We build packing lines for food plants and buy in the pickers, which costs us margin and delivery time. We want our own ceiling-mounted delta picking robot, supplied with a suction tool for flat packs of 100 mm and up.

1. Volume: 150 a year.
2. Payload: 3 kg at the tool flange, tool included.
3. Pick area: 1,000 mm across and 200 mm high. It must turn packs up to 40 degrees either way.
4. Rate: 60 packs a minute at full payload, over a 300 mm move with a 50 mm lift at each end.
5. Placing must repeat within 0.5 mm.
6. It hangs over open food and is hosed down daily: IP66, and no open greased joints.
7. It bolts to our standard frame: 10 mm plates with four holes for M16 bolts at the corners of a 609 mm square, open between them.
8. Mass: 140 kg at most, the limit of our lifting table.
9. Tool flange to ISO 9409-1-50-4-M6, as we hold tools for it.
10. Supplies at the cell: 230 V single phase at 10 A, 24 V DC at 5 A, and compressed air at 6 bar. There is no vacuum line. The cell's cabinet has room for the motion controller but not for motor drives.
11. Stop category 1 to IEC 60204-1. The arms must stay up when stopped, and one person must be able to free them by hand.
12. Works cost: under 15,000 euros.
13. We are machine builders with our own machine shop. Our mill takes a metre-wide workpiece only lying flat, and we will not pay for large dies.

## Design

I start with the cycle. At 40 m/s², a 300 mm move takes 2√(0.3/40) = 0.17 s and a 50 mm lift 0.07 s. Two moves and four lifts make 0.63 s, which leaves 0.37 s of each second for gripping and release. So 40 m/s² with 3 kg is my working load, and everything that moves has to be light.

**Four arms and no turning shaft**

The tool needs three directions and a turn. A three-arm delta turns its tool through a telescopic shaft from a fourth motor, with sliding joints over the food. Four arms use the same number of motors and need no shaft. The platform is then a hinged frame: two side members, each carried by two arms, joined by two links. When the sides shift against each other the links turn, and the tool flange sits on one link. With hinges 180 mm apart, 46 degrees takes a shift of 180 × sin 46 = 129 mm. Gears on the platform could turn the tool further, but they add mass, teeth and cost for a turn nobody asked for.

The shoulders lie 275 mm from the middle, the upper arms are 375 mm and the forearms 825 mm. At the rim of the 1,000 mm area, with the platform turned, a ball pair sits 552 mm sideways of its arm. The rod then leans arcsin(552/825) = 42 degrees, and the joints allow 60. A 600 mm rod would lean 67 degrees and fail. With the platform's balls 580 to 780 mm under the shoulders, the arms swing from about 40 degrees above level to 92 below. The range is 52 above to 124 below.

**What a shoulder has to give**

Payload, platform and half the forearms come to about 7 kg, so 40 m/s² takes 280 N besides their weight. On one arm alone that is 280 × 0.375 = 105 N m. Arms share it, but the rotor's inertia, multiplied by the ratio squared, asks for a share of its own. I estimate 60 N m root mean square, still to be tested.

The motor gives 3.2 N m through a 40:1 planetary gearbox: 3.2 × 40 × 0.94 = 120 N m rated. The gearbox limits the peak to 330 N m. At 6,000 rpm the arm turns at 900 degrees a second. Two 32008 taper roller bearings, back to back, carry the arm, so the gearbox sees only torque. Its carrier sits on a 1:10 taper drawn up with 50 kN. At a friction of 0.1 that holds 0.1 × 50,000 × 0.0178 / 0.15 = 590 N m without a key.

A 4 N m spring-applied brake on each motor holds 160 N m at the shoulder. One button on the base releases all four. A urethane bumper under each hub and a bought buffer on the base end the swing. At 330 N m the bumper takes 330/0.036 = 9.2 kN.

**Light arms, dry joints**

The upper arm is a 55 × 51 mm carbon tube bonded between two investment castings. At peak torque the rods' 1,300 N, sideways pull included, bend it at no more than 1,300 × 305/4,260 = 93 MPa, a fraction of carbon tube's strength. Its glue joints are to be tested. The forearm rods are 16 × 13 mm carbon tube. At peak torque and the worst angle in the pick area, one rod taking a whole arm's force sees about 1,300 N. With a modulus of 100 GPa it buckles near 2,600 N.

Greased joints are out, so sixteen 16 mm stainless balls run dry in moulded acetal cups. Two springs at each end of a forearm pull its pair of cups inward. Each is stretched 11 mm at 6 N/mm, which gives 67 N and keeps the cups' 0.24 mm of play to one side. The rods also come off by hand for cleaning. The platform hinges use sealed, preloaded bearing pairs.

**A pinwheel base that is milled lying flat**

Each drive runs sideways from its arm's plane and reaches 376 mm, while the next arm's shoulder lies only 275 mm that way. So I lay all four the same way round the middle, like a pinwheel, each running out of a narrow lobe under a domed cover. That leaves a 214 mm square opening in the middle for the electronics.

The base is sand cast in A356 and comes to about 32 kg. A stainless weldment with half the wall would weigh 32 × 2.9 / 2 = 46 kg, take the robot to about 136 kg and need far more labour. A die is ruled out by the brief. The covers and the amplifier's lid are sand cast as well.

The drives need true bores in upright faces, which our mill cannot reach. Sending every base out for boring would add cost, so each drive locates in a turned ring instead. A fixture pinned to four reamed holes in the mounting pads holds the rings while filled epoxy, 2.5 mm thick, is poured round them. Stainless spacers hold the base 24 mm off the frame, so that a hose reaches between.

**Electronics, air and what has to flex**

With no room in the cabinet, the motor drives ride on the robot. A finned casting closes the top of the base and carries the power and servo boards, and five sealed connectors serve the whole robot. Motor, brake and encoder leads stay inside and never flex. When a stop opens, the motors ramp down within 0.15 s, then relays cut the power to the brakes and gate drivers, and the mains.

A multistage ejector makes the vacuum from the 6 bar air. Under the base it needs only one 19 mm bore hose along a forearm; on the platform it would be moving mass. At 0.6 bar the cup's lip holds 0.06 × 5,540 = 330 N. A 2 kg pack lifted at 40 m/s² needs 100 N. Moved sideways as fast, it needs 2 × (9.8 + 40/0.5) = 180 N at a friction of 0.5; wet packs are to be tested. The cup sits at 45 degrees to the flange, so its corners reach 52 mm out, past the edge of a 100 mm pack lying square; its holder must be turned. A thin line on the same forearm blows the pack off.

**Assembly and service**

The rings are bedded first, then each output unit, gearbox and motor goes in from the cover side. The draw bolt is tightened from the arm's side. Battery, braking resistor, panel and wiring follow, then amplifier and covers. Arms and rods are bonded in jigs that set their lengths. The arms go on before the vacuum unit, platform, forearms and tool. For service the amplifier stands on edge beside its opening, still plugged in.

**Check against the brief**

- Payload: to be tested. I estimate up to 37 N m to hold 3 kg with the platform straight and 80 to 90 N m at full turn, against 120 N m rated. The tool uses about 1 kg of the 3.
- Pick area: met on the shoulder angles, 40 degrees up and 92 down against limits of 52 and 99, but missed past about 440 mm to the left. There forearms brush the exhaust hose's free end, which needs a fixed holder.
- Turn: met, 46 degrees each way against 40.
- Rate: 0.63 s of motion on paper; to be tested. At full turn a 40 m/s² lift, or braking on the way down, takes up to 90 × 49.8/9.8 = 457 N m, over the 330 N m peak, so the controller holds turned packs to 25 m/s² up and down, which takes 90 × 34.8/9.8 = 320 N m. With all four lifts at 25 m/s², the motion takes 0.70 s.
- Repeatability: to be tested. The gearbox's order needs a backlash limit: 0.5 mm at the elbow is 4.6 arcminutes.
- IP66: to be tested. The valves, in an open box and ordered without a rating, need a closed one. No open greased joints: met.
- Frame: met, with four M16 threads on the 609 mm square.
- Mass: met, 122 kg of 140.
- Tool flange: met, with the standard's bolt circle, pin and 31.5 mm recess. In a 41 mm recess, a tool with a standard spigot would need a ring to centre it. The hollow above is 26 mm across, which leaves a ledge for the O-ring on our adapter's spigot.
- Supplies: the brakes take 4 × 0.83 = 3.3 A of the 5 A at 24 V; the total there and the mains current are to be tested. Vacuum comes from the 6 bar air.
- Stops: the category 1 sequence is to be tested. The brakes hold the arms, with 160 N m against 90. Freeing them by hand is missed: it needs the 24 V and lets all four go at once. The button can't work while the stop circuit is open, as the relays have then cut the brakes' power. It needs a buffered feed past the relays, which only the button itself can close, and contacts that short the motor windings, so the arms sink slowly. Whether one person can hold the platform meanwhile, and push it against the shorted motors, is to be tested.
- Shop limits, at 150 a year: no piece needs a large die. The base is milled lying flat; whether its upright rims can be cut that way is to be tested. The threads in its sides, for covers, drives, status panel and buffers, can't, and must be drilled and tapped by hand through jigs.
- Cost: not costed; quotes and shop hours must show it before release. Four identical drives, a platform without gears, sand castings and bedded rings serve it.

Two more weak spots can't stay. The vacuum filter hangs in the arms' swing, so software stops two shoulders at 99 degrees and two at 117. The end stops are sized for peak torque but not for a runaway at full speed. Bumper and buffer must be resized to catch 900 degrees a second without breaking the gearbox, through which the brake holds the arm; this may cost swing. With the brakes freed, software doesn't guard the filter, so it must leave the swing.

Beyond about 60 degrees of turn the linkage has poses that it cannot hold, and with the brakes freed software doesn't guard this either. But the links stop each other first. The rear link's round end, 32 mm in radius, meets the flange link's middle, 36.5 mm in radius, when their centres are 68.5 mm apart. With 90 mm from a link's middle to its hinge and 108 mm between the links' hinges, that is at arcsin((90² + 108² − 68.5²)/(2 × 90 × 108)) = 51 degrees, whichever way they turn. This contact is meant for a push by hand, not for the motors, so the 46 degree limit must never be bypassed.

**Arms that can still drop, and other open changes**

The model that follows still lacks the new brake release, the resized end stops, a filter clear of the swing, a hose holder, a closed valve box, a cup set square and a backlash limit in the gearbox's order. These seven hold up its release.

design.py (build123d, millimetres) builds the pieces and their assembly, and ends with product, the parts list, where each made piece names the folder of its shop programs. Its other words: bodies: what moves as one, the first standing still; joins: how the copies of a body hold; joints: a tree, each at 0 in the pose drawn; loops: pins that close a linkage; couples: gears, screws, belts and cables; order: each copy with the way it comes from, and how far; show: about six seconds of the product at work; stands: false if it is held, hung or bolted down; mounted: what a wall, door or bench holds; yearly: how many are made in a year; spec: the ratings, loads, sizes and flows of such a product; drives: what moves each axis; tools: tool points with their payload; harnesses: wires and cables with their ends, holds and runs, cut to length. Part 1 of 4:

FILE: design.py
"""Four-arm parallel picking robot, hygienic version, with a directly turning platform and a suction tool."""
import functools
import math
from bisect import bisect
from itertools import accumulate

from build123d import *


# ---- Axes and pose
AXIS_Z = 924  # shoulder axes above the suction cup's lip
LEGS = (225, 315, 45, 135)  # front left, front right, rear right, rear left
SHOULDER_R = 275
ARM = 375
ROD = 825
PAIR = 96  # between the two rods of a forearm
SHOULDER_RANGE = (-52, 124)  # downward from level, each shoulder alone; the controller also keeps the platform in its working volume
# While the vacuum filter is fitted, the controller's soft limits are 99 for shoulders 2 and 3 and 117 for 1 and 4: in the working volume the forearms then pass it by 5 or more
BALL_TILT = 60
PLATFORM_TURN = 46
WRIST_X, WRIST_Y = 100, 64  # middle of a ball pair on the platform
HINGE_X, HINGE_Y = 90, 54
PLATFORM_AT = (-48, -69, AXIS_Z - 663)

# ---- Base: x along an arm, z = 0 on the shoulder axes, the motor toward -y
DRAFT = 1
BASE_TOP, BASE_BOTTOM = 95, -108
BASE_WALL, CEILING, FLOOR = 12, BASE_TOP - 14, BASE_BOTTOM + 10  # thickening toward the risers
LOBE_END, LOBE_IN, LOBE_OUT = 401, 50, 158
LOBE_NOSE_R, BASE_EDGE_R, BASE_CORNER_R = 64, 24, 14
RIM_BLEND, WEDGE_BLEND = 3.5, 6
CAST_BEVEL = 1  # round the upright machined faces; it is cast through their stock, so that facing leaves no square edge
EDGE_BREAK = 0.4  # on the milled edges that a hand meets
RIM_X, RIM_W, RIM_H, RIM_R, RIM_FACE = 267, 252, 182, 45, 176  # raised seat of a motor cover
MOUTH_W, MOUTH_H, MOUTH_R = 196, 156, 58
WEDGE = ((150, BASE_TOP), (256, BASE_TOP), (192, -42), (150, -62))  # behind the hub; its face carries the seats of both stops
WEDGE_Y, WEDGE_LEAN = 15, 2
WEDGE_ROOM = ((130, CEILING), (232, CEILING), (181, -30), (130, -54))
PAD_AT, PAD_L, PAD_W, PAD_LOW, PAD_TOP = (408, -90), 86, 62, 70, 106
MOUNT_AT = (424, -76)  # M16 mounting thread
DATUM_AT, DATUM_D = (412, -111), 8  # reamed hole in each pad, on which every fixture locates
PAD_SINK = 0.5  # countersink at both ends of the pads' holes
HATCH, HATCH_RIM, HATCH_TOP = 214, 256, 100  # opening under the amplifier
CORED_D, CORED_S, CORED_PAD_D, RESIN_T = 100, 74, 152, 2.5  # hole and pad for a drive, as cast, and the resin on them
SEAT_D, SEAT_S, SEAT_LEAD = 90, 84, 1.5  # the drive's pilot, face and O-ring lead-in lie in a turned ring, as the base can't stand on edge under the mill
PANEL_X, PANEL_Z, PANEL_W, PANEL_H, PANEL_FACE = 96, -36, 70, 110, 159
PANEL_HOLE_W, PANEL_HOLE_H = 48, 86
PANEL_SCREWS = [(x, y) for x in (-28, 28) for y in (-48, 48)]
LAMP_AT, LAMP_COLLAR_D = (102, -89), 22
LAMP_FACE_D, LAMP_FACE, LAMP_SEAL_T, LAMP_SEAL = 24, BASE_BOTTOM + 1.5, 3, 2.4  # spot face for the lamp's sealing washer; the washer as bought, and as squeezed
STOP_PAST, STOP_SEATS_Y = 2, 4  # degrees past the range at which bumper and hub land flat on their stops; edge of the seats
STOP_AT, STOP_D, STOP_L, STOP_THREAD, STOP_THREAD_L = (44, 20), 40, 18, 8, 10  # buffer for the upward swing: along the arm and toward the motor
GASKET_T, GASKET = 3, 2  # sponge gaskets as cut, and as squeezed down onto their spacers
LIMITER = {4: (7, 4.3), 5: (8, 5.3), 6: (10, 6.4)}  # spacer in each screw hole of a gasket: outside, bore

# ---- Motor cover: x from its flange to the tip; rows are x, y0, y1, z0, z1, fullness
COVER_ROWS = [(3, -114, 114, -84, 84, 3.0), (35, -107, 110, -81, 81, 3.0), (80, -98, 103, -75, 75, 2.8), (212, -88, 94, -68, 68, 2.6)]
COVER_DOME, COVER_WALL, COVER_FLANGE = 85, 5, 7
COVER_SEAT_D, COVER_SEAT, COVER_THREAD_L = 15, COVER_FLANGE - 1.5, 15  # spot face under each bolt's head, and its thread in the base
COVER_SCREWS = [(x, y) for x in (-106, 106) for y in (-67, 67)]

# ---- Upper arm: x along the tube, y up, z toward the motor
ELBOW_DROP = 25  # ball centres under the tube's axis
ELBOW_X, ELBOW_ANGLE = math.sqrt(ARM**2 - ELBOW_DROP**2), math.degrees(math.asin(ELBOW_DROP / ARM))
HUB_R, HUB_FRONT, HUB_OUT, HUB_IN = 42, 60, -36, 38
HUB_POCKET_D, HUB_WEB = 68, 20
HUB_PCD, HUB_SCREWS = 44, 6
COLLAR_D = 62
TUBE_D, TUBE_BORE, TUBE_FROM, TUBE_TO = 55, 51, 70, 330
GLUE = 0.1  # bond line
SPIGOT_L, SPIGOT_BORE = 36, 41
CAP_D, CAP_T = 80, 2.5
PRY_W, PRY_H, PRY_L = 8, 1, 5  # two reliefs under the cap's flange take a lever
CAP_RING, CAP_GROOVE = (64, 2), (64.8, 3, 5.6)  # O-ring: bore and cord; its groove: root, from, to
BUMPER_X, BUMPER_S, BUMPER_L, BUMPER_W, BUMPER_T, BUMPER_SUNK = 36, 6, 42, 20, 11, 2
BUMPER_CORE = (32, 6, 5)  # in its bonded back, for an even wall: length, width, depth
NECK_ROWS = [(0, -27.5, 27.5, 27.5), (10, -27.5, 26, 26), (21, -29, 19, 22), (32, -31, 5, 17), (43, -33, -16, 14)]  # crosshead: x, y0, y1, half width
BARREL_D, BARREL_L, BARREL_END_D, BARREL_TAPER = 22, 44, 18, 10  # carries two ball studs

# ---- Forearm
BALL_D, NECK_D, STUD_D, STUD_FLATS, STUD_THREAD, STUD_THREAD_L = 16, 7.5, 15, 13, 10, 16
STUD_L, NECK_R, BALL_FLAT = (PAIR - BARREL_L) / 2, 1.5, 7.2
STUD_RELIEF_R = 0.5  # in the corners of the thread relief
SOCKET_R, SOCKET_BACK, SHANK_D, SHANK_L = 15, 3, 18, 44
SOCKET_RELIEF = 20  # degrees; clears stud and barrel at full tilt
INSERT_D, INSERT_H, BEAD_D, BEAD_Z = 20, 10, 20.3, -5  # the insert's bead snaps into a groove
INSERT_FIT, INSERT_PLAY = 0.06, 0.3  # pressed home, the cup closes by about its fit and keeps 0.24 on the ball
BEAD_GROOVE = (BEAD_D + 0.3, BEAD_Z - 1, BEAD_Z + 1)
PUSH_OUT_D = 3  # a punch drives a worn insert out through it
ROD_D, ROD_BORE, ROD_SPIGOT = 16, 13, 28
PIN_AT, PIN_D, PIN_L = 36, 5, 32
YOKE_T, YOKE_IN, YOKE_OUT, YOKE_THROAT, YOKE_L, YOKE_EYE = 4, 9.3, 15, 20, 24, 11
SPRING_D, SPRING_WIRE, SPRING_COILS, SPRING_Y, SPRING_FREE = 10, 1.6, 16, 10.5, 37  # 67 N each
SPRING_L = PAIR - 2 * YOKE_L
YOKE_HOOKS, LUG_L, LUG_W, LUG_T, LUG_HOLE = [(YOKE_L, -SPRING_Y), (YOKE_L, SPRING_Y)], 4.2, 5.4, 3.6, 2.3

# ---- Platform: z = 0 through the balls
SIDE_TOP, SIDE_LOW, SIDE_W, SIDE_BOSS_D = 9, -21, 24, 36
LINK_BOSS, LINK_TOP, LINK_LOW, LINK_R, LINK_W, LINK_EDGE = -22, -28, -55, 32, 40, 4
LINK_BOSS_D = 50
HINGE_D, HINGE_L, HINGE_THREAD, HINGE_THREAD_L, HINGE_HEAD = 12, 25, 10, 16, (18, 9)  # ISO 7379 shoulder screw
HINGE_BORE, HINGE_W, HINGE_LIP_D, LAND_D, LAND_Z = 28, 21, 23, 18, -24  # a preloaded pair of bearings 7001; the screw clamps its inner rings to a land of the side member
HINGE_FLOOR = LAND_Z - HINGE_W
HINGE_SEAT = HINGE_FLOOR + HINGE_L + 1  # the shoulder is located in a bored seat and stops short of its floor
CIRCLIP_T, CIRCLIP_GROOVE = 1.2, (29.4, HINGE_FLOOR - 1.3, HINGE_FLOOR)  # DIN 472
POCKET_H, POCKET_RING, REAR_POCKET, FRONT_POCKET, FRONT_POCKET_X, HOLLOW_D, HOLLOW_Z = 22, (54, 36), (114, 30, 11), (24, 30, 7), 46, 26, -36  # they lighten the links from below, and drain
FLANGE_D, FLANGE_Z, FLANGE_PCD, FLANGE_RECESS, FLANGE_RECESS_H = 63, -78, 50, 31.5, 6.5  # bolt circle, centring recess and dowel of ISO 9409-1-50-4-M6

# ---- Suction tool: z = 0 on the flange
ADAPTER_D, ADAPTER_FOOT_D, ADAPTER_H, PORT_Z = 76, 68, 74, -32
HOLDER_TOP_W, HOLDER_W, HOLDER_STEP, HOLDER_H, HOLDER_R = 70, 76, 18, 66, 10
CUP_Z = -120
VACUUM_BORE = 26
ELBOW_D, ELBOW_WALL, ELBOW_R, ELBOW_FROM, ELBOW_TO, ELBOW_BETWEEN, ELBOW_TAIL, ELBOW_RISE = 20, 1.5, 30, 22, 64, 30, 36, 24  # the straight between its two bends is for the bender's clamp

FLANGE_RING, HOLDER_RING = (27, 2), (30, 2)  # O-rings squeezed to 1.5 by the adapter's two pilots
HOLDER_RIB_W, HOLDER_RIB_H = 78, 4
WAIST_W, WAIST_TOP, CUP_STRETCH = 70, CUP_Z + ADAPTER_H, 0.8  # the cup's collar lies in the holder's waist, under its shoulder
BARB_W, BARB_H, BARB_LEAD = 78, 8, 2  # the holder's rim lies in a groove of the cup, on its ledge
ELBOW_SCREW = (-29, 0)  # set screw on the elbow
ADAPTER_GRIP, ADAPTER_HEAD_ROOM, HOLDER_PILOT, HOLDER_ROOM = 47, 13, 34, 58
CUP_OUTSIDE = [(86, 0), (85, -30), (69, -37), (82, -42), (82, -45), (66, -52), (80, -61), (80, -63)]  # width, z
CUP_INSIDE = [(WAIST_W - CUP_STRETCH, 0), (WAIST_W - CUP_STRETCH, -29), (60, -37), (74, -43.5), (58, -52), (75, -63)]

# ---- Threads: ISO 261 coarse, and ISO 228 pipe threads
PITCH = {3: 0.5, 4: 0.7, 5: 0.8, 6: 1, 8: 1.25, 10: 1.5, 12: 1.75, 16: 2}
TAP_DRILL = {3: 2.5, 4: 3.3, 5: 4.2, 6: 5, 8: 6.8, 10: 8.5, 12: 10.2, 16: 14}
G18, G18_PITCH, G18_CORE, G34, G34_PITCH = 9.73, 0.907, 8.8, 26.44, 1.814

# ---- Drive: heights (S) are counted along the shoulder axis from the arm's plane
HEAD_D, HEAD_S, JOURNAL_D, JOURNAL_S = 60, 34, 40, 58
TAIL_D, TAIL_S, TAIL_END, TAIL_CONE, TAIL_FIT = 37, 113, 137, 1 / 10, 0.07  # ISO 1119 taper 1:10; drawn into the gearbox's carrier with 50 kN, it holds 590 N m by friction
DRAW_D, DRAW_L, DRAW_S, DRAW_BORE, DRAW_HEAD_ROOM = 12, 100, 50, 13, 20
CARRIER_END, CARRIER_FLOAT, CARRIER_HUB_D = 151, 0.5, 70  # the carrier runs on the output bearings and takes its place from the taper
GEAR_MODULE, RING_TEETH, SUN_TEETH, STAGE_W, STAGE_PLATE = 0.8, 108, (12, 36), (10, 18), 6  # three planets of 48 teeth, their carrier's plate, then four planets of 36
RING_D, SUN_D = GEAR_MODULE * RING_TEETH, GEAR_MODULE * SUN_TEETH[0]
RATIO = math.prod(1 + RING_TEETH // sun for sun in SUN_TEETH)
MOTOR_RATED, MOTOR_PEAK, GEAR_PEAK, GEAR_EFFICIENCY = 3.2, 9.6, 330, 0.94  # N m; at the gearbox's peak its hardened teeth bear 330 MPa at the root and 1250 on the flank
RATED, PEAK = round(MOTOR_RATED * RATIO * GEAR_EFFICIENCY), min(MOTOR_PEAK * RATIO * GEAR_EFFICIENCY, GEAR_PEAK)
SUN_S = CARRIER_END + 1 + STAGE_W[1] + 1 + STAGE_PLATE + 1  # both suns are solid, between the draw bolt's tip and the motor shaft's
SUN_BEARING_D, SUN_BEARING_W, SHAFT_OUT = 52, 8, 22  # the gearbox's own input bearing; how far the motor's shaft stands out
CLAMP_D, CLAMP_W, CLAMP_X, CLAMP_SEAT, CLAMP_SLIT = 44, 11, 15, 5, 1.5  # slit hub of the gearbox's sun, 20 N m on the motor's plain shaft
HUB_DOWEL = (0, 16)
TAPER_D, TAPER_T, TAPER_CUP, TAPER_GAP = 68, 19, 14.5, 6  # ISO 355 bearings 32008, back to back
FRONT_CUP_S = JOURNAL_S + TAPER_T
REAR_CUP_S = FRONT_CUP_S + TAPER_GAP
NUT_S = REAR_CUP_S + TAPER_T
NOSE_S, SEAL_D, SEAL_W = 48, 80, 8  # ISO 6194 seal 60 x 80 x 8
HOUSING_FLANGE_D, HOUSING_FLANGE_T, HOUSING_D = 150, 10, 124
HOUSING_PCD, GEAR_PCD, MOTOR_PCD, TIE_PCD, BRAKE_PCD, ENCODER_PCD = 136, 112, 115, 100, 72, 46
ORING_BORE, ORING_CORD, ORING_S = 85, 3, 66
GEAR_S, GEAR_PILOT, GEAR_D, GEAR_FLANGE_T = 120, 80, 100, 10
GEAR_PAIR = 14  # degrees between the two screws beside each flat of the motor's flange
MOTOR_S, MOTOR_W, MOTOR_PILOT, MOTOR_SHAFT_D = 214, 100, 95, 19  # IEC 60072 flange FF115
CLAMP_S = MOTOR_S - 10
FRONT_T, FRAME_L, REAR_T, FLUTE_R = 14, 70, 14, 8
FRAME_S = MOTOR_S + FRONT_T
REAR_S = FRAME_S + FRAME_L
BRAKE_S = REAR_S + REAR_T
STATOR_D, STATOR_BORE, STATOR_L, STATOR_AT, WINDING_L, ROTOR_BORE = 85, 50, 40, 14, 9, 30
BRAKE_D, BRAKE_L, BRAKE_BORE = 87, 42.3, 14
ENCODER_PLATE_T, ENCODER_D, ENCODER_L, TETHER_FOOT = 4, 38, 18, 2
ENCODER_S = BRAKE_S + BRAKE_L + ENCODER_PLATE_T
FIT, BALL_FIT, PIN_FIT = 0.02, 0.012, 0.02  # interference of bearing cones, of ball bearings, and of pins in undersize reamed holes
BRAKE_KEY, KEY_DEPTH = (5, 5, 14, BRAKE_S + 15), 3  # DIN 6885: width, height, length, middle
LEAD_S, LEAD_HOLE = FRAME_S + STATOR_AT + STATOR_L + 6, 10

# ---- Amplifier chassis: z = 0 on its gasket
CHASSIS_FLANGE, CHASSIS_W, CHASSIS_ROOM, CHASSIS_CEILING, CHASSIS_ROOF, CHASSIS_H = 8, 224, 210, 24, 32, 53
FIN_T, FIN_PITCH, FINS, FIN_FROM, FIN_TO = 6, 17, 13, -104, 18
SOCKET_Y, SOCKET_XS, SOCKET_PAD = 68, (-64, -32, 0, 32, 64), 35  # mains, 24 V, stop circuit, servo bus, I/O
INLET_L, INLET_W, INLET_H, INLET_T, INLET_FRAME_L, INLET_FRAME_W, INLET_FRAME_T = 170, 62, 80, 1.5, 206, 74, 3
INLET_WINDOW, BLOCK_SQUEEZE = (146, 26, 4), 1.6
SOCKET_RING, SOCKET_GROOVE = (16, 1.5), (19.9, 1.15)  # O-ring under each connector's flange, and its groove
INLET_SCREWS = [(x, y) for x in (-95, 95) for y in (-26, 26)]
CABLE_DS = (9, 8, 5.5, 5.5, 4.8)  # grommets as stretched on the cables: mains, 24 V, stop circuit, servo bus and valves
CHASSIS_EARTH, BOND_EARTH, BASE_EARTH, EARTH_WASHER_T, SINK_SENSOR_AT = (-90, 68), (-46, 92), (0, 45), 0.9, (90, 68)
EMC_AT, EMC_L, EMC_W, EMC_H, EMC_HOLES, EMC_EAR_T = (22, 89), 90, 26, 75, 104, 1  # mains filter, on two bare bosses of the chassis beside the inlet

# ---- Boards and battery
BOARD_T = 1.6
POWER_W, POWER_H, POWER_Y, POWER_Z = 200, 156, -22, 12
SERVO_W, SERVO_H, SERVO_DROP = 160, 100, 65  # 11 mm of air over the tallest link capacitor
SERVO_AT = 13  # over the power board, along its y
SERVO_SCREWS = [(x, y) for x in (-49, 49) for y in (-44, 44)]
POWER_POSTS = [(x, y + SERVO_AT) for x, y in SERVO_SCREWS]
POWER_SCREWS = [(x, y) for x in (-95, 0, 95) for y in (-73, 73)]
MODULES, MODULE_L, MODULE_W, MODULE_T, MODULE_RISE, MODULE_ROWS = [(x, 31) for x in (-73.5, -24.5, 24.5, 73.5)], 44.4, 22, 5.4, 10, 25.2
MODULE_SLOTS, MODULE_DRIVER = [(-19.65, -0.85), (19.65, -0.85)], 6  # mounting slots of the SDIP-25L package, and the hole in the board through which each screw goes in
RECTIFIER_AT, RECTIFIER_W, RECTIFIER_T, RECTIFIER_RISE, RECTIFIER_DRIVER = (-4, -42), 28.6, 7.3, 9, 10
RECTIFIER_LEADS = [(-9.05, -2.35), (9.05, -9.05), (9.05, 9.05), (-9.05, 9.05)]  # KBPC-W package
FUSE_AT, FUSE_PEG_D, FUSE_PITCH = (23.25, -70), 2.7, 22.5  # holder of the mains fuse
MODULE_PINS = (-20.6, -15.9, -11.2, -6.5, 0, 6.5, 11.2, 15.9, 20.6)  # power row of the SDIP-25L package
STATUS_W, STATUS_H, STATUS_Y, STATUS_POST = 42, 38, -22, 12
STATUS_SCREWS = [(-17, -6), (17, -6)]
PANEL_T, DISPLAY_Y, DISPLAY_W, DISPLAY_H, BUTTON_Y, LIGHT_Y = 2, -28, 24, 20, 14, -12
PANEL_SEATS = [*[(x, y + STATUS_Y) for x, y in STATUS_SCREWS], (0, LIGHT_Y)]  # drilled for the standoffs and the status light
BATTERY_L, BATTERY_W, STRAP_HOLES, STRAP_L, STRAP_W, STRAP_T = 52, 27, 56, 70, 24, 1
TIE_MOUNT_AT = (80, -80)
RESISTOR_L, RESISTOR_W, RESISTOR_H, RESISTOR_X = 130, 60, 30, 72
RESISTOR_HOLES = [(x, y) for x in (-20, 20) for y in (-59, 59)]
RESISTOR_PAD, HEAT_FOIL_T = FLOOR + 4, 0.2  # on a milled pad of the base's floor, which takes its heat through a graphite foil, 0.05 K/W
RESISTOR_Z = RESISTOR_PAD + HEAT_FOIL_T

# ---- Vacuum unit: z = 0 on the base's underside
SHEET, SHEET_R = 3, 3
CARRIER_L, CARRIER_FRONT, CARRIER_BACK, CARRIER_LIP = 344, -48, 72, 20
BOX_LEFT, BOX_RIGHT, BOX_BACK, BOX_H = -166, 30, 28, 148
BOX_FRONT, BOX_LIP, LIP_NUT_IN, LIP_NUT_ZS = CARRIER_FRONT + 6.5, 18, 11.5, (-20, -124)  # the cheeks' lips carry four nuts for a lid
VALVE_AT, REGULATOR_AT = (-53, -50), (10, -36)  # x, z on the box's back
VALVE_PORT, VALVE_ENDS = (-10, 12), (-60, 54)  # push-in fittings of the manifold's end plates
VALVE_OUTLETS, OUTLET_H = [(x, 12) for x in (-20, 0, 20)], 50
CHEEK_HOLE, CHEEK_HOLE_AT = 14, (8, -56)  # y, z: the manifold's supply passes the left cheek
VALVE_SCREWS = [(VALVE_AT[0] + x, VALVE_AT[1]) for x in (-38, 38)]
LINE_Y, LINE_Z, EJECTOR_D, EJECTOR_FROM = 56, -72, 46, -283
EJECTOR_TO, KNEE_D = 28, 30  # close behind the box, its neck clear of arms 3 and 4 on their stops
FILTER_X, FILTER_Z, FILTER_D = 70, -104, 68  # midway between the planes of arms 2 and 3
FILTER_TOP, BOWL_TOP, BOWL_LOW, FILTER_LOW, FILTER_PORT = 30, -32, -138, -176, 36
BOWL_COLLAR_D, BOWL_COLLAR_H = 72, 20
FILTER_FOOT, FILTER_BOLTS, WASHER_T = 44, [(-12, 0), (12, 0)], 1.6  # the head's flat foot, bolted to the box's right cheek
PORT_RING, PORT_RECESS, PORT_DEPTH, STUD_END, PORT_NUT_H = (24, 3), (28.6, 4), 16, 14, 6  # each G3/4 stud has an O-ring on its neck, squeezed in the port's recess
EJECTOR_SCREWS, SLOT_PLAY = [(x, -82) for x in (-140, -8)], 3  # slots in the box let ejector and filter sit unstrained
COUPLING_FROM, COUPLING_TO = 130, 250
HOSE_D, HOSE_BORE, CUFF_L, SPARE_D, SPARE_PLUG_D = 26, 19, 22, 8, 17

# ---- Shared features
UP = (Align.CENTER, Align.CENTER, Align.MIN)
SLOPE = math.tan(math.radians(DRAFT))


def circle_of(d, count, start=0):
    """Points evenly spaced on a circle of diameter d."""
    return [(d / 2 * math.cos(math.radians(start + 360 * k / count)), d / 2 * math.sin(math.radians(start + 360 * k / count))) for k in range(count)]


def half_section(points, plane=Plane.XZ):
    """The sketch of a turned shape from (diameter, height) points."""
    with BuildSketch(plane) as sketch:
        with BuildLine():
            Polyline(*[(d / 2, z) for d, z in points], close=True)
        make_face()
    return sketch.sketch


def panel(w, h, r, plane=Plane.XY, at=(0, 0)):
    """The sketch of a rounded rectangle."""
    with BuildSketch(plane) as sketch:
        with Locations(at):
            RectangleRounded(w, h, r)
    return sketch.sketch


def rounds(d, start, end, points=((0, 0),), plane=Plane.XY, mode=Mode.ADD):
    """Round bosses on the piece in hand, between two heights over the plane."""
    with BuildSketch(plane.offset(start)) as sketch:
        with Locations(*points):
            Circle(d / 2)
    extrude(sketch.sketch, end - start, mode=mode)


def holes(d, start, end, points=((0, 0),), plane=Plane.XY, lead=0):
    """Holes in the piece in hand, with a lead-in chamfer at their start."""
    way = math.copysign(1, end - start)
    mouth = [(d + 2 * lead, start), (d, start + way * lead)] if lead else [(d, start)]
    cutter(mouth + [(d, end), (0, end), (0, start)], points, plane)


def tapped(d, start, depth, points=((0, 0),), plane=Plane.XY):
    """Blind metric threads, with the tap drill's run-on and point; depth is signed."""
    way, core = math.copysign(1, depth), TAP_DRILL[d]
    floor = start + depth + way * 3 * PITCH[d]
    cutter([(d, start), (d, start + depth), (core, start + depth), (core, floor), (0, floor + way * 0.18 * core), (0, start)], points, plane)


def cutter(outline, points, plane):
    tool = Solid.revolve(half_section(outline).face(), 360, Axis.Z)
    add([plane.location * Pos(x, y) * tool for x, y in points], mode=Mode.SUBTRACT)


def hexagon(flats, z):
    with BuildSketch(Plane.XY.offset(z)) as sketch:
        RegularPolygon(flats / 2, 6, major_radius=False)
    return sketch.sketch


def turned(points):
    with BuildPart() as piece:
        revolve(half_section(points), Axis.Z)
    return piece.part


def sleeve(outside, bore, start, end):
    return turned([(bore, start), (outside, start), (outside, end), (bore, end)])


def section(x, y0, y1, z0, z1, n):
    """A closed outline across X; n is 2 for an ellipse and more for a fuller shape."""
    power = lambda v: math.copysign(abs(v) ** (2 / n), v)
    turns = [k * math.pi / 200 for k in range(401)]
    fine = [Vector(x, (y0 + y1 + (y1 - y0) * power(math.sin(t))) / 2, (z0 + z1 + (z1 - z0) * power(math.cos(t))) / 2) for t in turns]
    run = [0, *accumulate((b - a).length for a, b in zip(fine, fine[1:]))]
    spots = [(bisect(run, s := run[-1] * k / 24) - 1, s) for k in range(24)]
    points = [fine[i] + (fine[i + 1] - fine[i]) * ((s - run[i]) / (run[i + 1] - run[i])) for i, s in spots]
    return Wire([Edge.make_spline(points, periodic=True, parameters=list(range(25)))])


def even(rows, count=24):
    """Rows at even steps, on curves that pass through the given ones and never overshoot them."""
    steps = [math.hypot(b[0] - a[0], max(abs(v - u) for u, v in zip(a[1:5], b[1:5]))) for a, b in zip(rows, rows[1:])]
    rates = [[(v - u) / h for u, v in zip(a, b)] for a, b, h in zip(rows, rows[1:], steps)]
    slopes = [rates[0], *([2 * p * q / (p + q) if p * q > 0 else 0 for p, q in zip(a, b)] for a, b in zip(rates, rates[1:])), rates[-1]]
    out = []
    for i in range(count):
        s, k = i * sum(steps) / (count - 1), 0
        while k < len(steps) - 1 and s > steps[k]:
            s, k = s - steps[k], k + 1
        t, h = s / steps[k], steps[k]
        out.append([(1 + 2 * t) * (1 - t) ** 2 * a + t * (1 - t) ** 2 * h * p + t * t * (3 - 2 * t) * b + t * t * (t - 1) * h * q for a, b, p, q in zip(rows[k], rows[k + 1], slopes[k], slopes[k + 1])])
    return out


@functools.cache
def dome(wall=0, past=0):
    """The motor cover's body or, with a wall, the room in it, which runs past the open end."""
    rows = [[x, y0 + wall, y1 - wall, z0 + wall, z1 - wall, n] for x, y0, y1, z0, z1, n in COVER_ROWS]
    rows[0][0] -= past
    x, y0, y1, z0, z1, n = rows.pop()
    y, depth = (y0 + y1) / 2, COVER_DOME - wall
    for f in (1, 0.99, 0.97, 0.93, 0.87, 0.8, 0.7, 0.6, 0.5, 0.4, 0.3, 0.2, 0.1):
        rows.append([x - wall - depth * (1 - math.sqrt(1 - f * f)), y + (y0 - y) * f, y + (y1 - y) * f, z0 * f, z1 * f, n])
    return Solid.make_loft([section(*row) for row in even(rows)])


# ---- Hole patterns
HOUSING_SCREWS = circle_of(HOUSING_PCD, 8, 22.5)
GEAR_SCREWS = circle_of(GEAR_PCD, 4, -GEAR_PAIR / 2) + circle_of(GEAR_PCD, 4, GEAR_PAIR / 2)
MOTOR_SCREWS = circle_of(MOTOR_PCD, 4, 45)
TIE_SCREWS = circle_of(TIE_PCD, 4, 28)
BRAKE_SCREWS = circle_of(BRAKE_PCD, 3)
ENCODER_SCREWS = circle_of(ENCODER_PCD, 2, 90)
MOUNT_HOLES = [tuple(Vector(MOUNT_AT).rotate(Axis.Z, 90 * k))[:2] for k in range(4)]
DATUM_HOLES = [tuple(Vector(DATUM_AT).rotate(Axis.Z, 90 * k))[:2] for k in range(4)]
CHASSIS_SCREWS = [p for a in (-118, 118) for b in (-80, 80) for p in ((a, b), (b, a))]
BRACKET_SCREWS = [(x, y) for x in (-70, 125) for y in (-5, 45)]
BRACKET_SCREWS_IN_BASE = [tuple(Vector(p).rotate(Axis.Z, -LEGS[1]))[:2] for p in BRACKET_SCREWS]
FLOOR_BOSS = FLOOR + 12
TIE_MOUNTS = [tuple(Vector(TIE_MOUNT_AT).rotate(Axis.Z, 90 * k))[:2] for k in range(4)]
BATTERY_SCREWS = [(-STRAP_HOLES / 2, 0), (STRAP_HOLES / 2, 0)]
RESISTOR_SCREWS = [(RESISTOR_X + x, y) for x, y in RESISTOR_HOLES]
FLOOR_SCREWS = [*TIE_MOUNTS, *BATTERY_SCREWS, BASE_EARTH]


# ---- Base and covers
def lobe_plane(k, x=0, z=0):
    """Lobe k seen from its motor: x outward, y up, heights counted from the arm's plane."""
    return Plane(Rot(0, 0, 90 * k) * Pos(x, 0, z) * Rot(90, 0, 0))


def stopped(k):
    """The frame of arm k on its lower stop; on the upper one it has made half a turn."""
    return Plane(lobe_plane(k, SHOULDER_R).location * Rot(0, 0, ELBOW_ANGLE - SHOULDER_RANGE[1] - STOP_PAST))


def stop_plane(k):
    """The seat of the buffer on wedge k."""
    return Plane(stopped(k).location * Pos(-STOP_AT[0], -HUB_R - STOP_L, STOP_AT[1]) * Rot(-90, 0, 0))


def stop_seats():
    """Two lands on a wedge's face, parallel to the hub at its stops"""
    bumper, buffer = BUMPER_SUNK - BUMPER_T - HUB_R, -HUB_R - STOP_L
    near, far = BUMPER_X - BUMPER_L / 2 - 3, BUMPER_X + BUMPER_L / 2 + 3
    with BuildPart() as seats:
        with BuildSketch(stopped(0).offset(-STOP_SEATS_Y)):
            Polygon((far, bumper), (near, bumper), (-5, buffer), (-90, buffer), (-90, buffer - 12), (far, buffer), align=None)
        extrude(amount=STOP_SEATS_Y + LOBE_IN + BASE_WALL / 2)
        split(bisect_by=Plane.XY.offset(BASE_TOP), keep=Keep.BOTTOM)
        draft(seats.faces().sort_by(Axis.Y)[-1], Plane.XY.offset(BASE_TOP), -DRAFT)
    return seats.part


def pinwheel(inset, edge_r):
    """The base's four lobes round their square middle, drafted from the top."""
    top, bottom = (CEILING, FLOOR) if inset else (BASE_TOP, BASE_BOTTOM)
    lobe = [(LOBE_END - inset, inset - LOBE_OUT), (LOBE_END - inset, -LOBE_IN - inset), (LOBE_OUT - inset, -LOBE_IN - inset)]
    with BuildPart() as body:
        with BuildSketch(Plane.XY.offset(top)) as plan:
            Polygon(*[tuple(Vector(p).rotate(Axis.Z, 90 * k))[:2] for k in range(4) for p in lobe], align=None)
            fillet(plan.vertices().sort_by_distance((0, 0, 0))[:4], BASE_CORNER_R + inset)
        extrude(amount=bottom - top)
        draft(body.faces().filter_by(lambda f: abs(f.normal_at().Z) < 0.01), Plane.XY.offset(top), -DRAFT)
        fillet(body.edges().group_by(Axis.Z)[0].sort_by_distance((0, 0, bottom))[-4:], LOBE_NOSE_R - inset)
        fillet(body.edges().group_by(Axis.Z)[0].filter_by(lambda e: e.length > 120), edge_r)
    return body.part


def wedge(outline, inset=0):
    """The stop beside a lobe or, with an inset, the room in it."""
    with BuildPart() as body:
        with BuildSketch(Plane.XZ.offset(inset - WEDGE_Y)) as side:
            Polygon(*outline[::-1], align=None)
            fillet(side.vertices().sort_by(Axis.Y)[1], 14)
        extrude(amount=WEDGE_Y + LOBE_IN + BASE_WALL - 2 * inset)
        draft(body.faces().sort_by(Axis.Y)[-1], Plane.XY.offset(BASE_TOP), -WEDGE_LEAN)
        if not inset:
            fillet(body.faces().sort_by(Axis.Y)[-1].edges().filter_by(lambda e: e.center().X > outline[0][0] + 1 and e.center().Z < BASE_TOP - 1), 8)
    return body.part


def blend_on(body, feature, radius):
    """Adds a feature to each lobe, with a cast blend where they meet under the top."""
    before = body.part
    with PolarLocations(0, 4):
        added = add(feature)
    fillet(new_edges(before, added, combined=body.part).filter_by(lambda e: e.center().Z < BASE_TOP - 1), radius)


@functools.cache
def base_skin(stock=0):
    """The outside of the base; stock stands on the faces that are machined."""
    with BuildPart() as pad:
        with BuildSketch(Plane.XY.offset(BASE_TOP)) as plan:
            with Locations(PAD_AT):
                RectangleRounded(PAD_L, PAD_W, 9, rotation=45)
        extrude(plan.sketch, PAD_TOP + stock - BASE_TOP, taper=2)
        extrude(plan.sketch, PAD_LOW - BASE_TOP, taper=2)
    with BuildPart() as rim:
        extrude(panel(RIM_W, RIM_H, RIM_R, lobe_plane(0, RIM_X).offset(RIM_FACE + stock)), LOBE_OUT - BASE_EDGE_R - RIM_FACE - stock)
        chamfer(rim.edges().group_by(Axis.Y)[0], CAST_BEVEL + stock)
    with BuildPart() as boss:
        extrude(panel(PANEL_W + 2, PANEL_H + 2, 5, lobe_plane(0, PANEL_X, PANEL_Z).offset(PANEL_FACE + stock)), -10 - stock)
        chamfer(boss.edges().group_by(Axis.Y)[0], CAST_BEVEL + stock)
    with BuildPart() as skin:
        add(pinwheel(0, BASE_EDGE_R))
        blend_on(skin, wedge(WEDGE) + stop_seats(), WEDGE_BLEND)
        blend_on(skin, rim.part, RIM_BLEND)
        with PolarLocations(0, 4):
            add(pad.part)
        add(boss.part)
        extrude(panel(HATCH_RIM, HATCH_RIM, 16, Plane.XY.offset(BASE_TOP)), HATCH_TOP + stock - BASE_TOP, taper=3)
    return skin.part


@functools.cache
def base_room(stock=0):
    """The cored room in the base with its openings"""
    with BuildPart() as room:
        add(pinwheel(BASE_WALL, BASE_EDGE_R - BASE_WALL + 1))
        with PolarLocations(0, 4):
            add(wedge(WEDGE_ROOM, BASE_WALL))
        for k in range(4):
            axis = lobe_plane(k, SHOULDER_R)
            cutter([(0, LOBE_IN), (CORED_PAD_D, LOBE_IN), (CORED_PAD_D, CORED_S), (0, CORED_S)], [(0, 0)], axis)
            rounds(CORED_D, LOBE_IN - WEDGE_BLEND, CORED_S + 10, plane=axis)
            extrude(panel(MOUTH_W, MOUTH_H, MOUTH_R, lobe_plane(k, RIM_X).offset(RIM_FACE + 10)), -60)
        extrude(panel(HATCH, HATCH, 14, Plane.XY.offset(HATCH_TOP + 10)), -40)
        extrude(panel(PANEL_HOLE_W, PANEL_HOLE_H, 9, lobe_plane(0, PANEL_X, PANEL_Z).offset(PANEL_FACE + 10)), -32)
        cutter([(0, FLOOR - 1), (26, FLOOR - 1), (20, FLOOR_BOSS), (0, FLOOR_BOSS)], BRACKET_SCREWS_IN_BASE, Plane.XY)
        cutter([(0, FLOOR - 1), (20, FLOOR - 1), (16, FLOOR_BOSS), (0, FLOOR_BOSS)], FLOOR_SCREWS, Plane.XY)
        extrude(panel(RESISTOR_W + 2, RESISTOR_L + 2, 6, Plane.XY.offset(RESISTOR_PAD + stock), (RESISTOR_X, 0)), FLOOR - 1 - RESISTOR_PAD - stock, taper=-3, mode=Mode.SUBTRACT)
    return room.part


def make_base():
    with BuildPart() as base:
        add(base_skin())
        add(base_room(), mode=Mode.SUBTRACT)
        for k in range(4):
            tapped(6, CORED_S, -12, HOUSING_SCREWS, lobe_plane(k, SHOULDER_R))
            tapped(6, RIM_FACE, -COVER_THREAD_L, COVER_SCREWS, lobe_plane(k, RIM_X))
            tapped(STOP_THREAD, 0, -STOP_THREAD_L, plane=stop_plane(k))
        for ends in (PAD_TOP, PAD_LOW), (PAD_LOW, PAD_TOP):
            holes(16, *ends, MOUNT_HOLES, lead=PAD_SINK)
            holes(DATUM_D, *ends, DATUM_HOLES, lead=PAD_SINK)
        tapped(5, HATCH_TOP, -12, CHASSIS_SCREWS)
        tapped(4, PANEL_FACE, -8, PANEL_SCREWS, lobe_plane(0, PANEL_X, PANEL_Z))
        holes(16, BASE_BOTTOM, FLOOR, [LAMP_AT])
        holes(LAMP_FACE_D, BASE_BOTTOM, LAMP_FACE, [LAMP_AT])
        tapped(8, BASE_BOTTOM, 15, BRACKET_SCREWS_IN_BASE)
        tapped(4, FLOOR_BOSS, -10, FLOOR_SCREWS)
        tapped(4, RESISTOR_PAD, -8, RESISTOR_SCREWS)
    return base.part


SEAT_OUTSIDE = [(CORED_D - 2 * RESIN_T - 1, LOBE_IN), (CORED_D - 2 * RESIN_T, LOBE_IN + 0.5), (CORED_D - 2 * RESIN_T, CORED_S + RESIN_T), (HOUSING_FLANGE_D, CORED_S + RESIN_T)]
SEAT_RIM = [(HOUSING_FLANGE_D - 1, SEAT_S), (HOUSING_FLANGE_D, SEAT_S - 0.5)]
SEAT_BORE = [(SEAT_D + 2 * SEAT_LEAD, SEAT_S), (SEAT_D, SEAT_S - SEAT_LEAD), (SEAT_D, LOBE_IN + 1)]
SEAT_MOUTH = [(SEAT_D + 1, LOBE_IN), SEAT_BORE[-1]]


def make_drive_seat():
    with BuildPart() as seat:
        revolve(half_section([*SEAT_OUTSIDE, *SEAT_RIM[::-1], *SEAT_BORE, SEAT_MOUTH[0]]), Axis.Z)
        holes(7, CORED_S, SEAT_S, HOUSING_SCREWS)
    return seat.part


def make_seat_resin():
    """It fills the gap between a drive seat and the casting, up to the lobe's outer face."""
    with BuildPart() as resin:
        rounds(CORED_D, LOBE_IN, CORED_S)
        rounds(HOUSING_FLANGE_D, CORED_S, CORED_S + RESIN_T)
        holes(CORED_D - 2 * RESIN_T, LOBE_IN, SEAT_S)
        holes(7, CORED_S, SEAT_S, HOUSING_SCREWS)
        split(bisect_by=Plane((0, BASE_TOP, LOBE_IN), z_dir=(0, SLOPE, 1)))
    return resin.part


def cover_skin(stock=0):
    with BuildPart() as skin:
        extrude(panel(RIM_W - 4, RIM_H - 4, RIM_R - 2, Plane.YZ), COVER_FLANGE, taper=3)
        fillet(skin.edges().group_by(Axis.X)[-1], 2)
        if stock:
            extrude(skin.faces().sort_by(Axis.X)[0], stock, taper=-3)
        add(dome())
        fillet(skin.edges().filter_by(GeomType.BSPLINE).filter_by_position(Axis.X, COVER_FLANGE - 0.01, COVER_FLANGE + 0.01), 2)
    return skin.part


def make_motor_cover():
    with BuildPart() as cover:
        add(cover_skin())
        add(dome(COVER_WALL, 8), mode=Mode.SUBTRACT)
        holes(6.6, 0, COVER_FLANGE, COVER_SCREWS, Plane.YZ)
        holes(COVER_SEAT_D, COVER_FLANGE, COVER_SEAT, COVER_SCREWS, Plane.YZ)
    return cover.part


def make_cover_gasket():
    with BuildPart() as gasket:
        with BuildSketch():
            RectangleRounded(RIM_W - 4, RIM_H - 4, RIM_R - 2)
            RectangleRounded(MOUTH_W + 8, MOUTH_H, MOUTH_R, mode=Mode.SUBTRACT)
            with Locations(*COVER_SCREWS):
                Circle(LIMITER[6][0] / 2, mode=Mode.SUBTRACT)
        extrude(amount=GASKET_T)
    return gasket.part


# ---- Shoulder drive
CUP_SEAT, SUN_SEAT, ENCODER_SEAT = TAPER_D - 0.04, MOTOR_SHAFT_D - 0.01, 7.98
GROOVE = (ORING_BORE + 0.1, ORING_S - 2, ORING_S + 2)
HOUSING_FRONT = [(SEAT_D - 2, NOSE_S), (SEAT_D - 0.04, NOSE_S + 1), (SEAT_D - 0.04, SEAT_S), (HOUSING_FLANGE_D - 1, SEAT_S), (HOUSING_FLANGE_D, SEAT_S + 0.5)]
HOUSING_REAR = [(HOUSING_D - 1, GEAR_S), (HOUSING_D, GEAR_S - 0.5), (HOUSING_D, SEAT_S + HOUSING_FLANGE_T), (HOUSING_FLANGE_D - 1, SEAT_S + HOUSING_FLANGE_T), (HOUSING_FLANGE_D, SEAT_S + HOUSING_FLANGE_T - 0.5)]
HOUSING_FRONT_BORE = [(SEAL_D + 0.8, NOSE_S), (SEAL_D, NOSE_S + 1), (SEAL_D, NOSE_S + SEAL_W + 1), (TAPER_D + 1, NOSE_S + SEAL_W + 1), (CUP_SEAT, NOSE_S + SEAL_W + 1.5), (CUP_SEAT, FRONT_CUP_S), (62, FRONT_CUP_S)]
HOUSING_REAR_BORE = [(GEAR_PILOT + 1, GEAR_S), (GEAR_PILOT, GEAR_S - 0.5), (GEAR_PILOT, NUT_S), (TAPER_D + 1, NUT_S), (CUP_SEAT, NUT_S - 0.5), (CUP_SEAT, REAR_CUP_S), (62, REAR_CUP_S)]


def make_bearing_housing():
    with BuildPart() as housing:
        revolve(half_section([*HOUSING_FRONT, *HOUSING_REAR[::-1], *HOUSING_REAR_BORE, *HOUSING_FRONT_BORE[::-1]]), Axis.Z)
        add(sleeve(SEAT_D + 2, *GROOVE), mode=Mode.SUBTRACT)
        holes(6.6, SEAT_S, SEAT_S + HOUSING_FLANGE_T, HOUSING_SCREWS)
        tapped(6, GEAR_S, -14, GEAR_SCREWS)
    return housing.part


def key_plane(key, shaft_d):
    """The floor of a keyway on the +y side of a shaft."""
    return Plane((0, shaft_d / 2 - KEY_DEPTH, key[3]), x_dir=(0, 0, 1), z_dir=(0, 1, 0))


def key_outline(key, plane=Plane.XY):
    with BuildSketch(plane) as outline:
        SlotOverall(key[2], key[0])
    return outline.sketch


def hub_keyway(key, shaft_d, start, end):
    with Locations((0, 0, start)):
        Box(key[0], shaft_d / 2 - KEY_DEPTH + key[1] + 0.3, end - start, align=(Align.CENTER, Align.MIN, Align.MIN), mode=Mode.SUBTRACT)


def on_tail(s, less=0):
    """Diameter and height of a point of the output shaft's taper."""
    return TAIL_D - (s - TAIL_S) * TAIL_CONE - less, s


OUTPUT_HEAD = [(HEAD_D - 1, HEAD_S), (HEAD_D, HEAD_S + 0.5), (HEAD_D, JOURNAL_S - 2)]
OUTPUT_TAPER = [on_tail(TAIL_END - 1), on_tail(TAIL_S)]
OUTPUT_TAIL = [on_tail(TAIL_END, 2), *OUTPUT_TAPER, (JOURNAL_D - 2, TAIL_S), (JOURNAL_D, TAIL_S - 1), (JOURNAL_D, NUT_S + 1),
               (JOURNAL_D + FIT, NUT_S - 2), (JOURNAL_D + FIT, JOURNAL_S), (HEAD_D - 2, JOURNAL_S), (HEAD_D, JOURNAL_S - 2)]
OUTPUT_RELIEF = (37.7, NUT_S - 2, NUT_S + 1)


def make_output_shaft():
    with BuildPart() as shaft:
        revolve(half_section([(0, HEAD_S), *OUTPUT_HEAD[:-1], *OUTPUT_TAIL[::-1], (0, TAIL_END)]), Axis.Z)
        add(sleeve(JOURNAL_D + 2, *OUTPUT_RELIEF), mode=Mode.SUBTRACT)
        holes(DRAW_BORE, HEAD_S, TAIL_END)
        holes(DRAW_HEAD_ROOM, HEAD_S, DRAW_S)
        tapped(8, HEAD_S, 14, circle_of(HUB_PCD, HUB_SCREWS))
        holes(6 - PIN_FIT, HEAD_S, HEAD_S + 10, [HUB_DOWEL])
    return shaft.part


def make_taper_cup():
    """Its back lies on z = 0."""
    return turned([(56.5, 0), (TAPER_D - 1.5, 0), (TAPER_D, 0.8), (TAPER_D, TAPER_CUP), (63.6, TAPER_CUP)])


def make_taper_cone():
    """Inner ring with its rollers; its back lies on z = TAPER_T."""
    return turned([(JOURNAL_D, 0), (46, 0), (46, 2.6), (56.7, 1.4), (63.1, 14.3), (54, 16.2), (54, TAPER_T), (JOURNAL_D + 2, TAPER_T), (JOURNAL_D, TAPER_T - 1)])


def make_shaft_seal():
    return turned([(SEAL_D - 1.4, 0), (SEAL_D, 0.8), (SEAL_D, SEAL_W - 0.8), (SEAL_D - 1.4, SEAL_W), (74.5, SEAL_W), (74.5, 2.2), (65, 2.2), (65.5, 7), (63.6, 7.6), (HEAD_D, 5.8), (63, 2.2), (HEAD_D, 0.6), (63.5, 0)])


def make_lock_nut():
    with BuildPart() as nut:
        revolve(half_section([(JOURNAL_D, 0), (50, 0), (58, 2.3), (58, 9), (JOURNAL_D, 9)]), Axis.Z)
        with PolarLocations(29, 4):
            Box(5, 6, 9, align=UP, mode=Mode.SUBTRACT)
    return nut.part


CLAMP_SCREW = Plane((CLAMP_X, CLAMP_SEAT, CLAMP_S), x_dir=(1, 0, 0), z_dir=(0, 1, 0))
CLAMP_THREAD = (5, -CLAMP_SEAT - CLAMP_SLIT / 2, -CLAMP_SEAT - 13)


def make_gearbox_case():
    with BuildPart() as case:
        revolve(half_section([(CARRIER_HUB_D, GEAR_S - 4), (GEAR_PILOT - 1, GEAR_S - 4), (GEAR_PILOT - 0.03, GEAR_S - 3.5), (GEAR_PILOT - 0.03, GEAR_S), (HOUSING_D, GEAR_S), (HOUSING_D, GEAR_S + GEAR_FLANGE_T),
                              (GEAR_D, GEAR_S + GEAR_FLANGE_T), (GEAR_D, MOTOR_S - 17), (GEAR_D - 2, MOTOR_S - 16), (RING_D, MOTOR_S - 16), (RING_D, GEAR_S + 8), (CARRIER_HUB_D, GEAR_S + 8)]), Axis.Z)
        extrude(panel(MOTOR_W, MOTOR_W, 8, Plane.XY.offset(MOTOR_S)), -16)
        holes(MOTOR_PILOT, MOTOR_S, MOTOR_S - 4, lead=0.5)
        holes(CLAMP_D + 2, MOTOR_S, MOTOR_S - 16)
        holes(10, 0, MOTOR_W, plane=CLAMP_SCREW)  # for the key that tightens the clamp
        holes(6.6, GEAR_S, GEAR_S + GEAR_FLANGE_T, GEAR_SCREWS)
        holes(6, MOTOR_S, MOTOR_S - 16, MOTOR_SCREWS)
    return case.part


def make_gearbox_carrier():
    """Both carriers, all planets and the second sun, as one body without teeth"""
    front, back, room = GEAR_S + 8 + CARRIER_FLOAT, SUN_S + STAGE_W[0], SUN_D + 1
    with BuildPart() as carrier:
        revolve(half_section([on_tail(GEAR_S - 4, -1), (CARRIER_HUB_D - 0.1, GEAR_S - 4), (CARRIER_HUB_D - 0.1, front), (RING_D - 1, front), (RING_D - 1, back),
                              (room, back), (room, SUN_S - CARRIER_FLOAT), (0, SUN_S - CARRIER_FLOAT), (0, CARRIER_END), (DRAW_D, CARRIER_END),
                              (DRAW_D, TAIL_END + 1), on_tail(TAIL_END + 1, TAIL_FIT), on_tail(GEAR_S - 3.5, TAIL_FIT)]), Axis.Z)
    return carrier.part

def make_gearbox_sun():
    hub, low, high = SUN_S + STAGE_W[0] + CARRIER_FLOAT, CLAMP_S - CLAMP_W / 2, CLAMP_S + CLAMP_W / 2
    with BuildPart() as sun:
        revolve(half_section([(0, SUN_S), (SUN_D, SUN_S), (SUN_D, hub), (26, hub), (26, low), (CLAMP_D, low), (CLAMP_D, high), (0, high)]), Axis.Z)
        rounds(SUN_BEARING_D, low - 1 - SUN_BEARING_W, low - 1)  # a collar for the gearbox's own input bearing
        holes(MOTOR_SHAFT_D, high, MOTOR_S - SHAFT_OUT - 0.5, lead=0.5)
        with Locations((0, 0, low - 1)):
            Box(CLAMP_D, CLAMP_SLIT, CLAMP_W + 1, align=(Align.MIN, Align.CENTER, Align.MIN), mode=Mode.SUBTRACT)
            Box(CLAMP_D, CLAMP_D, 1, align=(Align.MIN, Align.CENTER, Align.MIN), mode=Mode.SUBTRACT)
        holes(9, 0, CLAMP_D / 2, plane=CLAMP_SCREW)
        holes(5.5, 0, -CLAMP_SEAT, plane=CLAMP_SCREW)
        holes(CLAMP_THREAD[0], -CLAMP_SEAT, -CLAMP_D, plane=CLAMP_SCREW)
    return sun.part


def motor_outline(z):
    """The motor's square with a flute at each corner for its mounting screws."""
    with BuildSketch(Plane.XY.offset(z)) as outline:
        Rectangle(MOTOR_W, MOTOR_W)
        with PolarLocations(MOTOR_PCD / 2 + FLUTE_R * math.sqrt(2), 4, 45, rotate=False):
            RectangleRounded(4 * FLUTE_R, 4 * FLUTE_R, FLUTE_R + 1, mode=Mode.SUBTRACT)
        fillet(outline.vertices().filter_by(lambda v: max(abs(v.X), abs(v.Y)) > MOTOR_W / 2 - 0.01), 2)
    return outline.sketch


FRONT_BEARING, REAR_BEARING, SPIGOT_H = (20, 47, 14), (17, 40, 12), 3  # 6204 and 6203, both with C3 clearance
FRONT_BEARING_S = FRAME_S + SPIGOT_H - FRONT_BEARING[2]
REAR_BEARING_S = REAR_S - SPIGOT_H
WAVE_S, WAVE_T = REAR_BEARING_S + REAR_BEARING[2], 1


def make_front_shield():
    with BuildPart() as shield:
        extrude(panel(MOTOR_W, MOTOR_W, 8, Plane.XY.offset(MOTOR_S)), FRONT_T)
        rounds(MOTOR_PILOT - 0.04, MOTOR_S - SPIGOT_H, MOTOR_S)
        rounds(STATOR_D, FRAME_S, FRAME_S + SPIGOT_H)
        chamfer(shield.edges().group_by(Axis.Z)[0] + shield.edges().group_by(Axis.Z)[-1], 0.4)
        holes(FRONT_BEARING[1] - BALL_FIT, FRAME_S + SPIGOT_H, FRONT_BEARING_S, lead=0.4)
        holes(40, MOTOR_S - SPIGOT_H, FRAME_S)
        holes(6.6, MOTOR_S, FRAME_S, MOTOR_SCREWS)
        holes(4, FRAME_S, MOTOR_S, TIE_SCREWS)
    return shield.part


def make_motor_frame():
    with BuildPart() as frame:
        extrude(motor_outline(FRAME_S), FRAME_L)
        holes(STATOR_D + 0.05, REAR_S, FRAME_S + STATOR_AT, lead=0.4)
        holes(STATOR_D + 0.05, FRAME_S, FRAME_S + SPIGOT_H + 1, lead=0.4)
        holes(STATOR_D - 4, FRAME_S, REAR_S)
        holes(4.5, FRAME_S, REAR_S, TIE_SCREWS)
        holes(LEAD_HOLE, -MOTOR_W / 2, 0, [(0, LEAD_S)], Plane.YZ)
    return frame.part


MOTOR_EARTH = circle_of(TIE_PCD, 1, 152)


def make_rear_shield():
    with BuildPart() as shield:
        extrude(motor_outline(REAR_S), REAR_T)
        rounds(STATOR_D, REAR_BEARING_S, REAR_S)
        chamfer(shield.edges().group_by(Axis.Z)[0], 0.4)
        holes(REAR_BEARING[1], REAR_BEARING_S, WAVE_S + WAVE_T, lead=0.4)
        holes(28, REAR_S, BRAKE_S)
        holes(4.5, REAR_S, BRAKE_S, TIE_SCREWS)
        holes(4, BRAKE_S, REAR_BEARING_S, BRAKE_SCREWS + MOTOR_EARTH)
    return shield.part


ROTOR_S = FRAME_S + STATOR_AT - 2
MOTOR_SHAFT_FRONT = [(MOTOR_SHAFT_D - 1.5, MOTOR_S - SHAFT_OUT), (SUN_SEAT, MOTOR_S - SHAFT_OUT + 0.8), (SUN_SEAT, MOTOR_S - 3), (FRONT_BEARING[0] + BALL_FIT, MOTOR_S - 2),
                     (FRONT_BEARING[0] + BALL_FIT, FRAME_S + SPIGOT_H), (26, FRAME_S + SPIGOT_H), (26, ROTOR_S - 4), (34, ROTOR_S - 4)]
MOTOR_SHAFT_REAR = [(7, ENCODER_S + 13), (ENCODER_SEAT, ENCODER_S + 12.5), (ENCODER_SEAT, ENCODER_S + 2), (BRAKE_BORE - 1, ENCODER_S + 2), (BRAKE_BORE - 0.03, ENCODER_S + 1.5), (BRAKE_BORE - 0.03, BRAKE_S + 5), (REAR_BEARING[0] - 1, BRAKE_S + 5),
                    (REAR_BEARING[0] + BALL_FIT, BRAKE_S + 4), (REAR_BEARING[0] + BALL_FIT, REAR_BEARING_S), (22, REAR_BEARING_S), (22, ROTOR_S + STATOR_L + 6), (ROTOR_BORE - 1, ROTOR_S + STATOR_L + 6),
                    (ROTOR_BORE - 0.04, ROTOR_S + STATOR_L + 5), (ROTOR_BORE - 0.04, ROTOR_S), (34, ROTOR_S)]


def make_motor_shaft():
    with BuildPart() as shaft:
        revolve(half_section([(0, MOTOR_SHAFT_FRONT[0][1]), *MOTOR_SHAFT_FRONT, *MOTOR_SHAFT_REAR[::-1], (0, MOTOR_SHAFT_REAR[0][1])]), Axis.Z)
        extrude(key_outline(BRAKE_KEY, key_plane(BRAKE_KEY, BRAKE_BORE)), 6, mode=Mode.SUBTRACT)
    return shaft.part


def make_stator():
    with BuildPart() as stack:
        with BuildSketch(Plane.XY.offset(FRAME_S + STATOR_AT)):
            Circle(STATOR_D / 2)
            Circle(STATOR_BORE / 2, mode=Mode.SUBTRACT)
            with PolarLocations(32, 12):
                Rectangle(10, 7, mode=Mode.SUBTRACT)
        extrude(amount=STATOR_L)
    return stack.part


def make_windings():
    low = FRAME_S + STATOR_AT
    with BuildPart() as windings:
        add([sleeve(STATOR_D - 7, STATOR_BORE + 2, z, z + WINDING_L) for z in (low - WINDING_L, low + STATOR_L)])
        with BuildSketch(Plane.XY.offset(low)):
            with PolarLocations(32, 12):
                Rectangle(10, 7)
        extrude(amount=STATOR_L)
    return windings.part


def make_rotor():
    return turned([(ROTOR_BORE + 1.2, ROTOR_S), (STATOR_BORE - 1.2, ROTOR_S), (STATOR_BORE - 1.2, ROTOR_S + STATOR_L + 4), (ROTOR_BORE, ROTOR_S + STATOR_L + 4), (ROTOR_BORE, ROTOR_S + 0.6)])


def make_brake_body():
    """Friction flange, armature plate and coil body on three sleeves."""
    with BuildPart() as body:
        add([sleeve(BRAKE_D, 25, 0, 6), sleeve(BRAKE_D - 1, 25, 12.1, 17.2), sleeve(BRAKE_D, 25, 17.2, BRAKE_L)])
        rounds(8, 0, 18, BRAKE_SCREWS)
        holes(4.3, 0, BRAKE_L, BRAKE_SCREWS)
    return body.part


def make_brake_disc():
    with BuildPart() as disc:
        revolve(half_section([(BRAKE_BORE, 6.15), (62, 6.15), (62, 11.95), (24, 11.95), (24, 24), (BRAKE_BORE, 24)]), Axis.Z)
        hub_keyway(BRAKE_KEY, BRAKE_BORE, 6, 24)
    return disc.part


def make_encoder_plate():
    with BuildPart() as plate:
        add(sleeve(BRAKE_D - 1, 20, 0, ENCODER_PLATE_T))
        holes(4.5, 0, ENCODER_PLATE_T, BRAKE_SCREWS)
        holes(3, 0, ENCODER_PLATE_T, ENCODER_SCREWS)
    return plate.part


SENSOR_PORT = Rot(0, 0, 230) * Pos(ENCODER_D / 2, 0, ENCODER_L - 5)


def make_encoder():
    """It rides on its own bearings, centred by the motor shaft; a leaf spring on two feet keeps it from turning."""
    with BuildPart() as encoder:
        rounds(7, 0, TETHER_FOOT, ENCODER_SCREWS)
        extrude(panel(12, ENCODER_PCD + 8, 4, Plane.XY.offset(TETHER_FOOT)), -0.4)
        rounds(ENCODER_D, TETHER_FOOT, ENCODER_L)
        with Locations((-ENCODER_D / 2, 0, ENCODER_L / 2)):
            Box(8, 18, 7)
        with Locations(SENSOR_PORT):
            Box(8, 8, 7)
        holes(14.1, 0, 8)
        holes(32, 7.5, ENCODER_L - 3)
        holes(3.8, 0, TETHER_FOOT, ENCODER_SCREWS)
    return encoder.part


def make_encoder_disc():
    return turned([(9, 2), (14, 2), (14, 8), (31, 8), (31, 10), (8, 10), (8, 2.5)])


def make_lead_bush():
    return turned([(7.5, -1.5), (13, -1.5), (13, 0), (LEAD_HOLE + 0.05, 0), (LEAD_HOLE + 0.05, 6), (7.5, 6)])


def make_stop_buffer():
    return turned([(0, -8), (STOP_THREAD, -8), (STOP_THREAD, 0), (STOP_D, 0), (STOP_D, STOP_L - 2), (STOP_D - 4, STOP_L), (0, STOP_L)])


# ---- Upper arm
ALONG_X = Plane((0, 0, 0), x_dir=(0, 1, 0), z_dir=(0, 0, -1))  # half sections of what is turned about x
HUB_UNDERSIDE = Plane.XZ.offset(HUB_R)
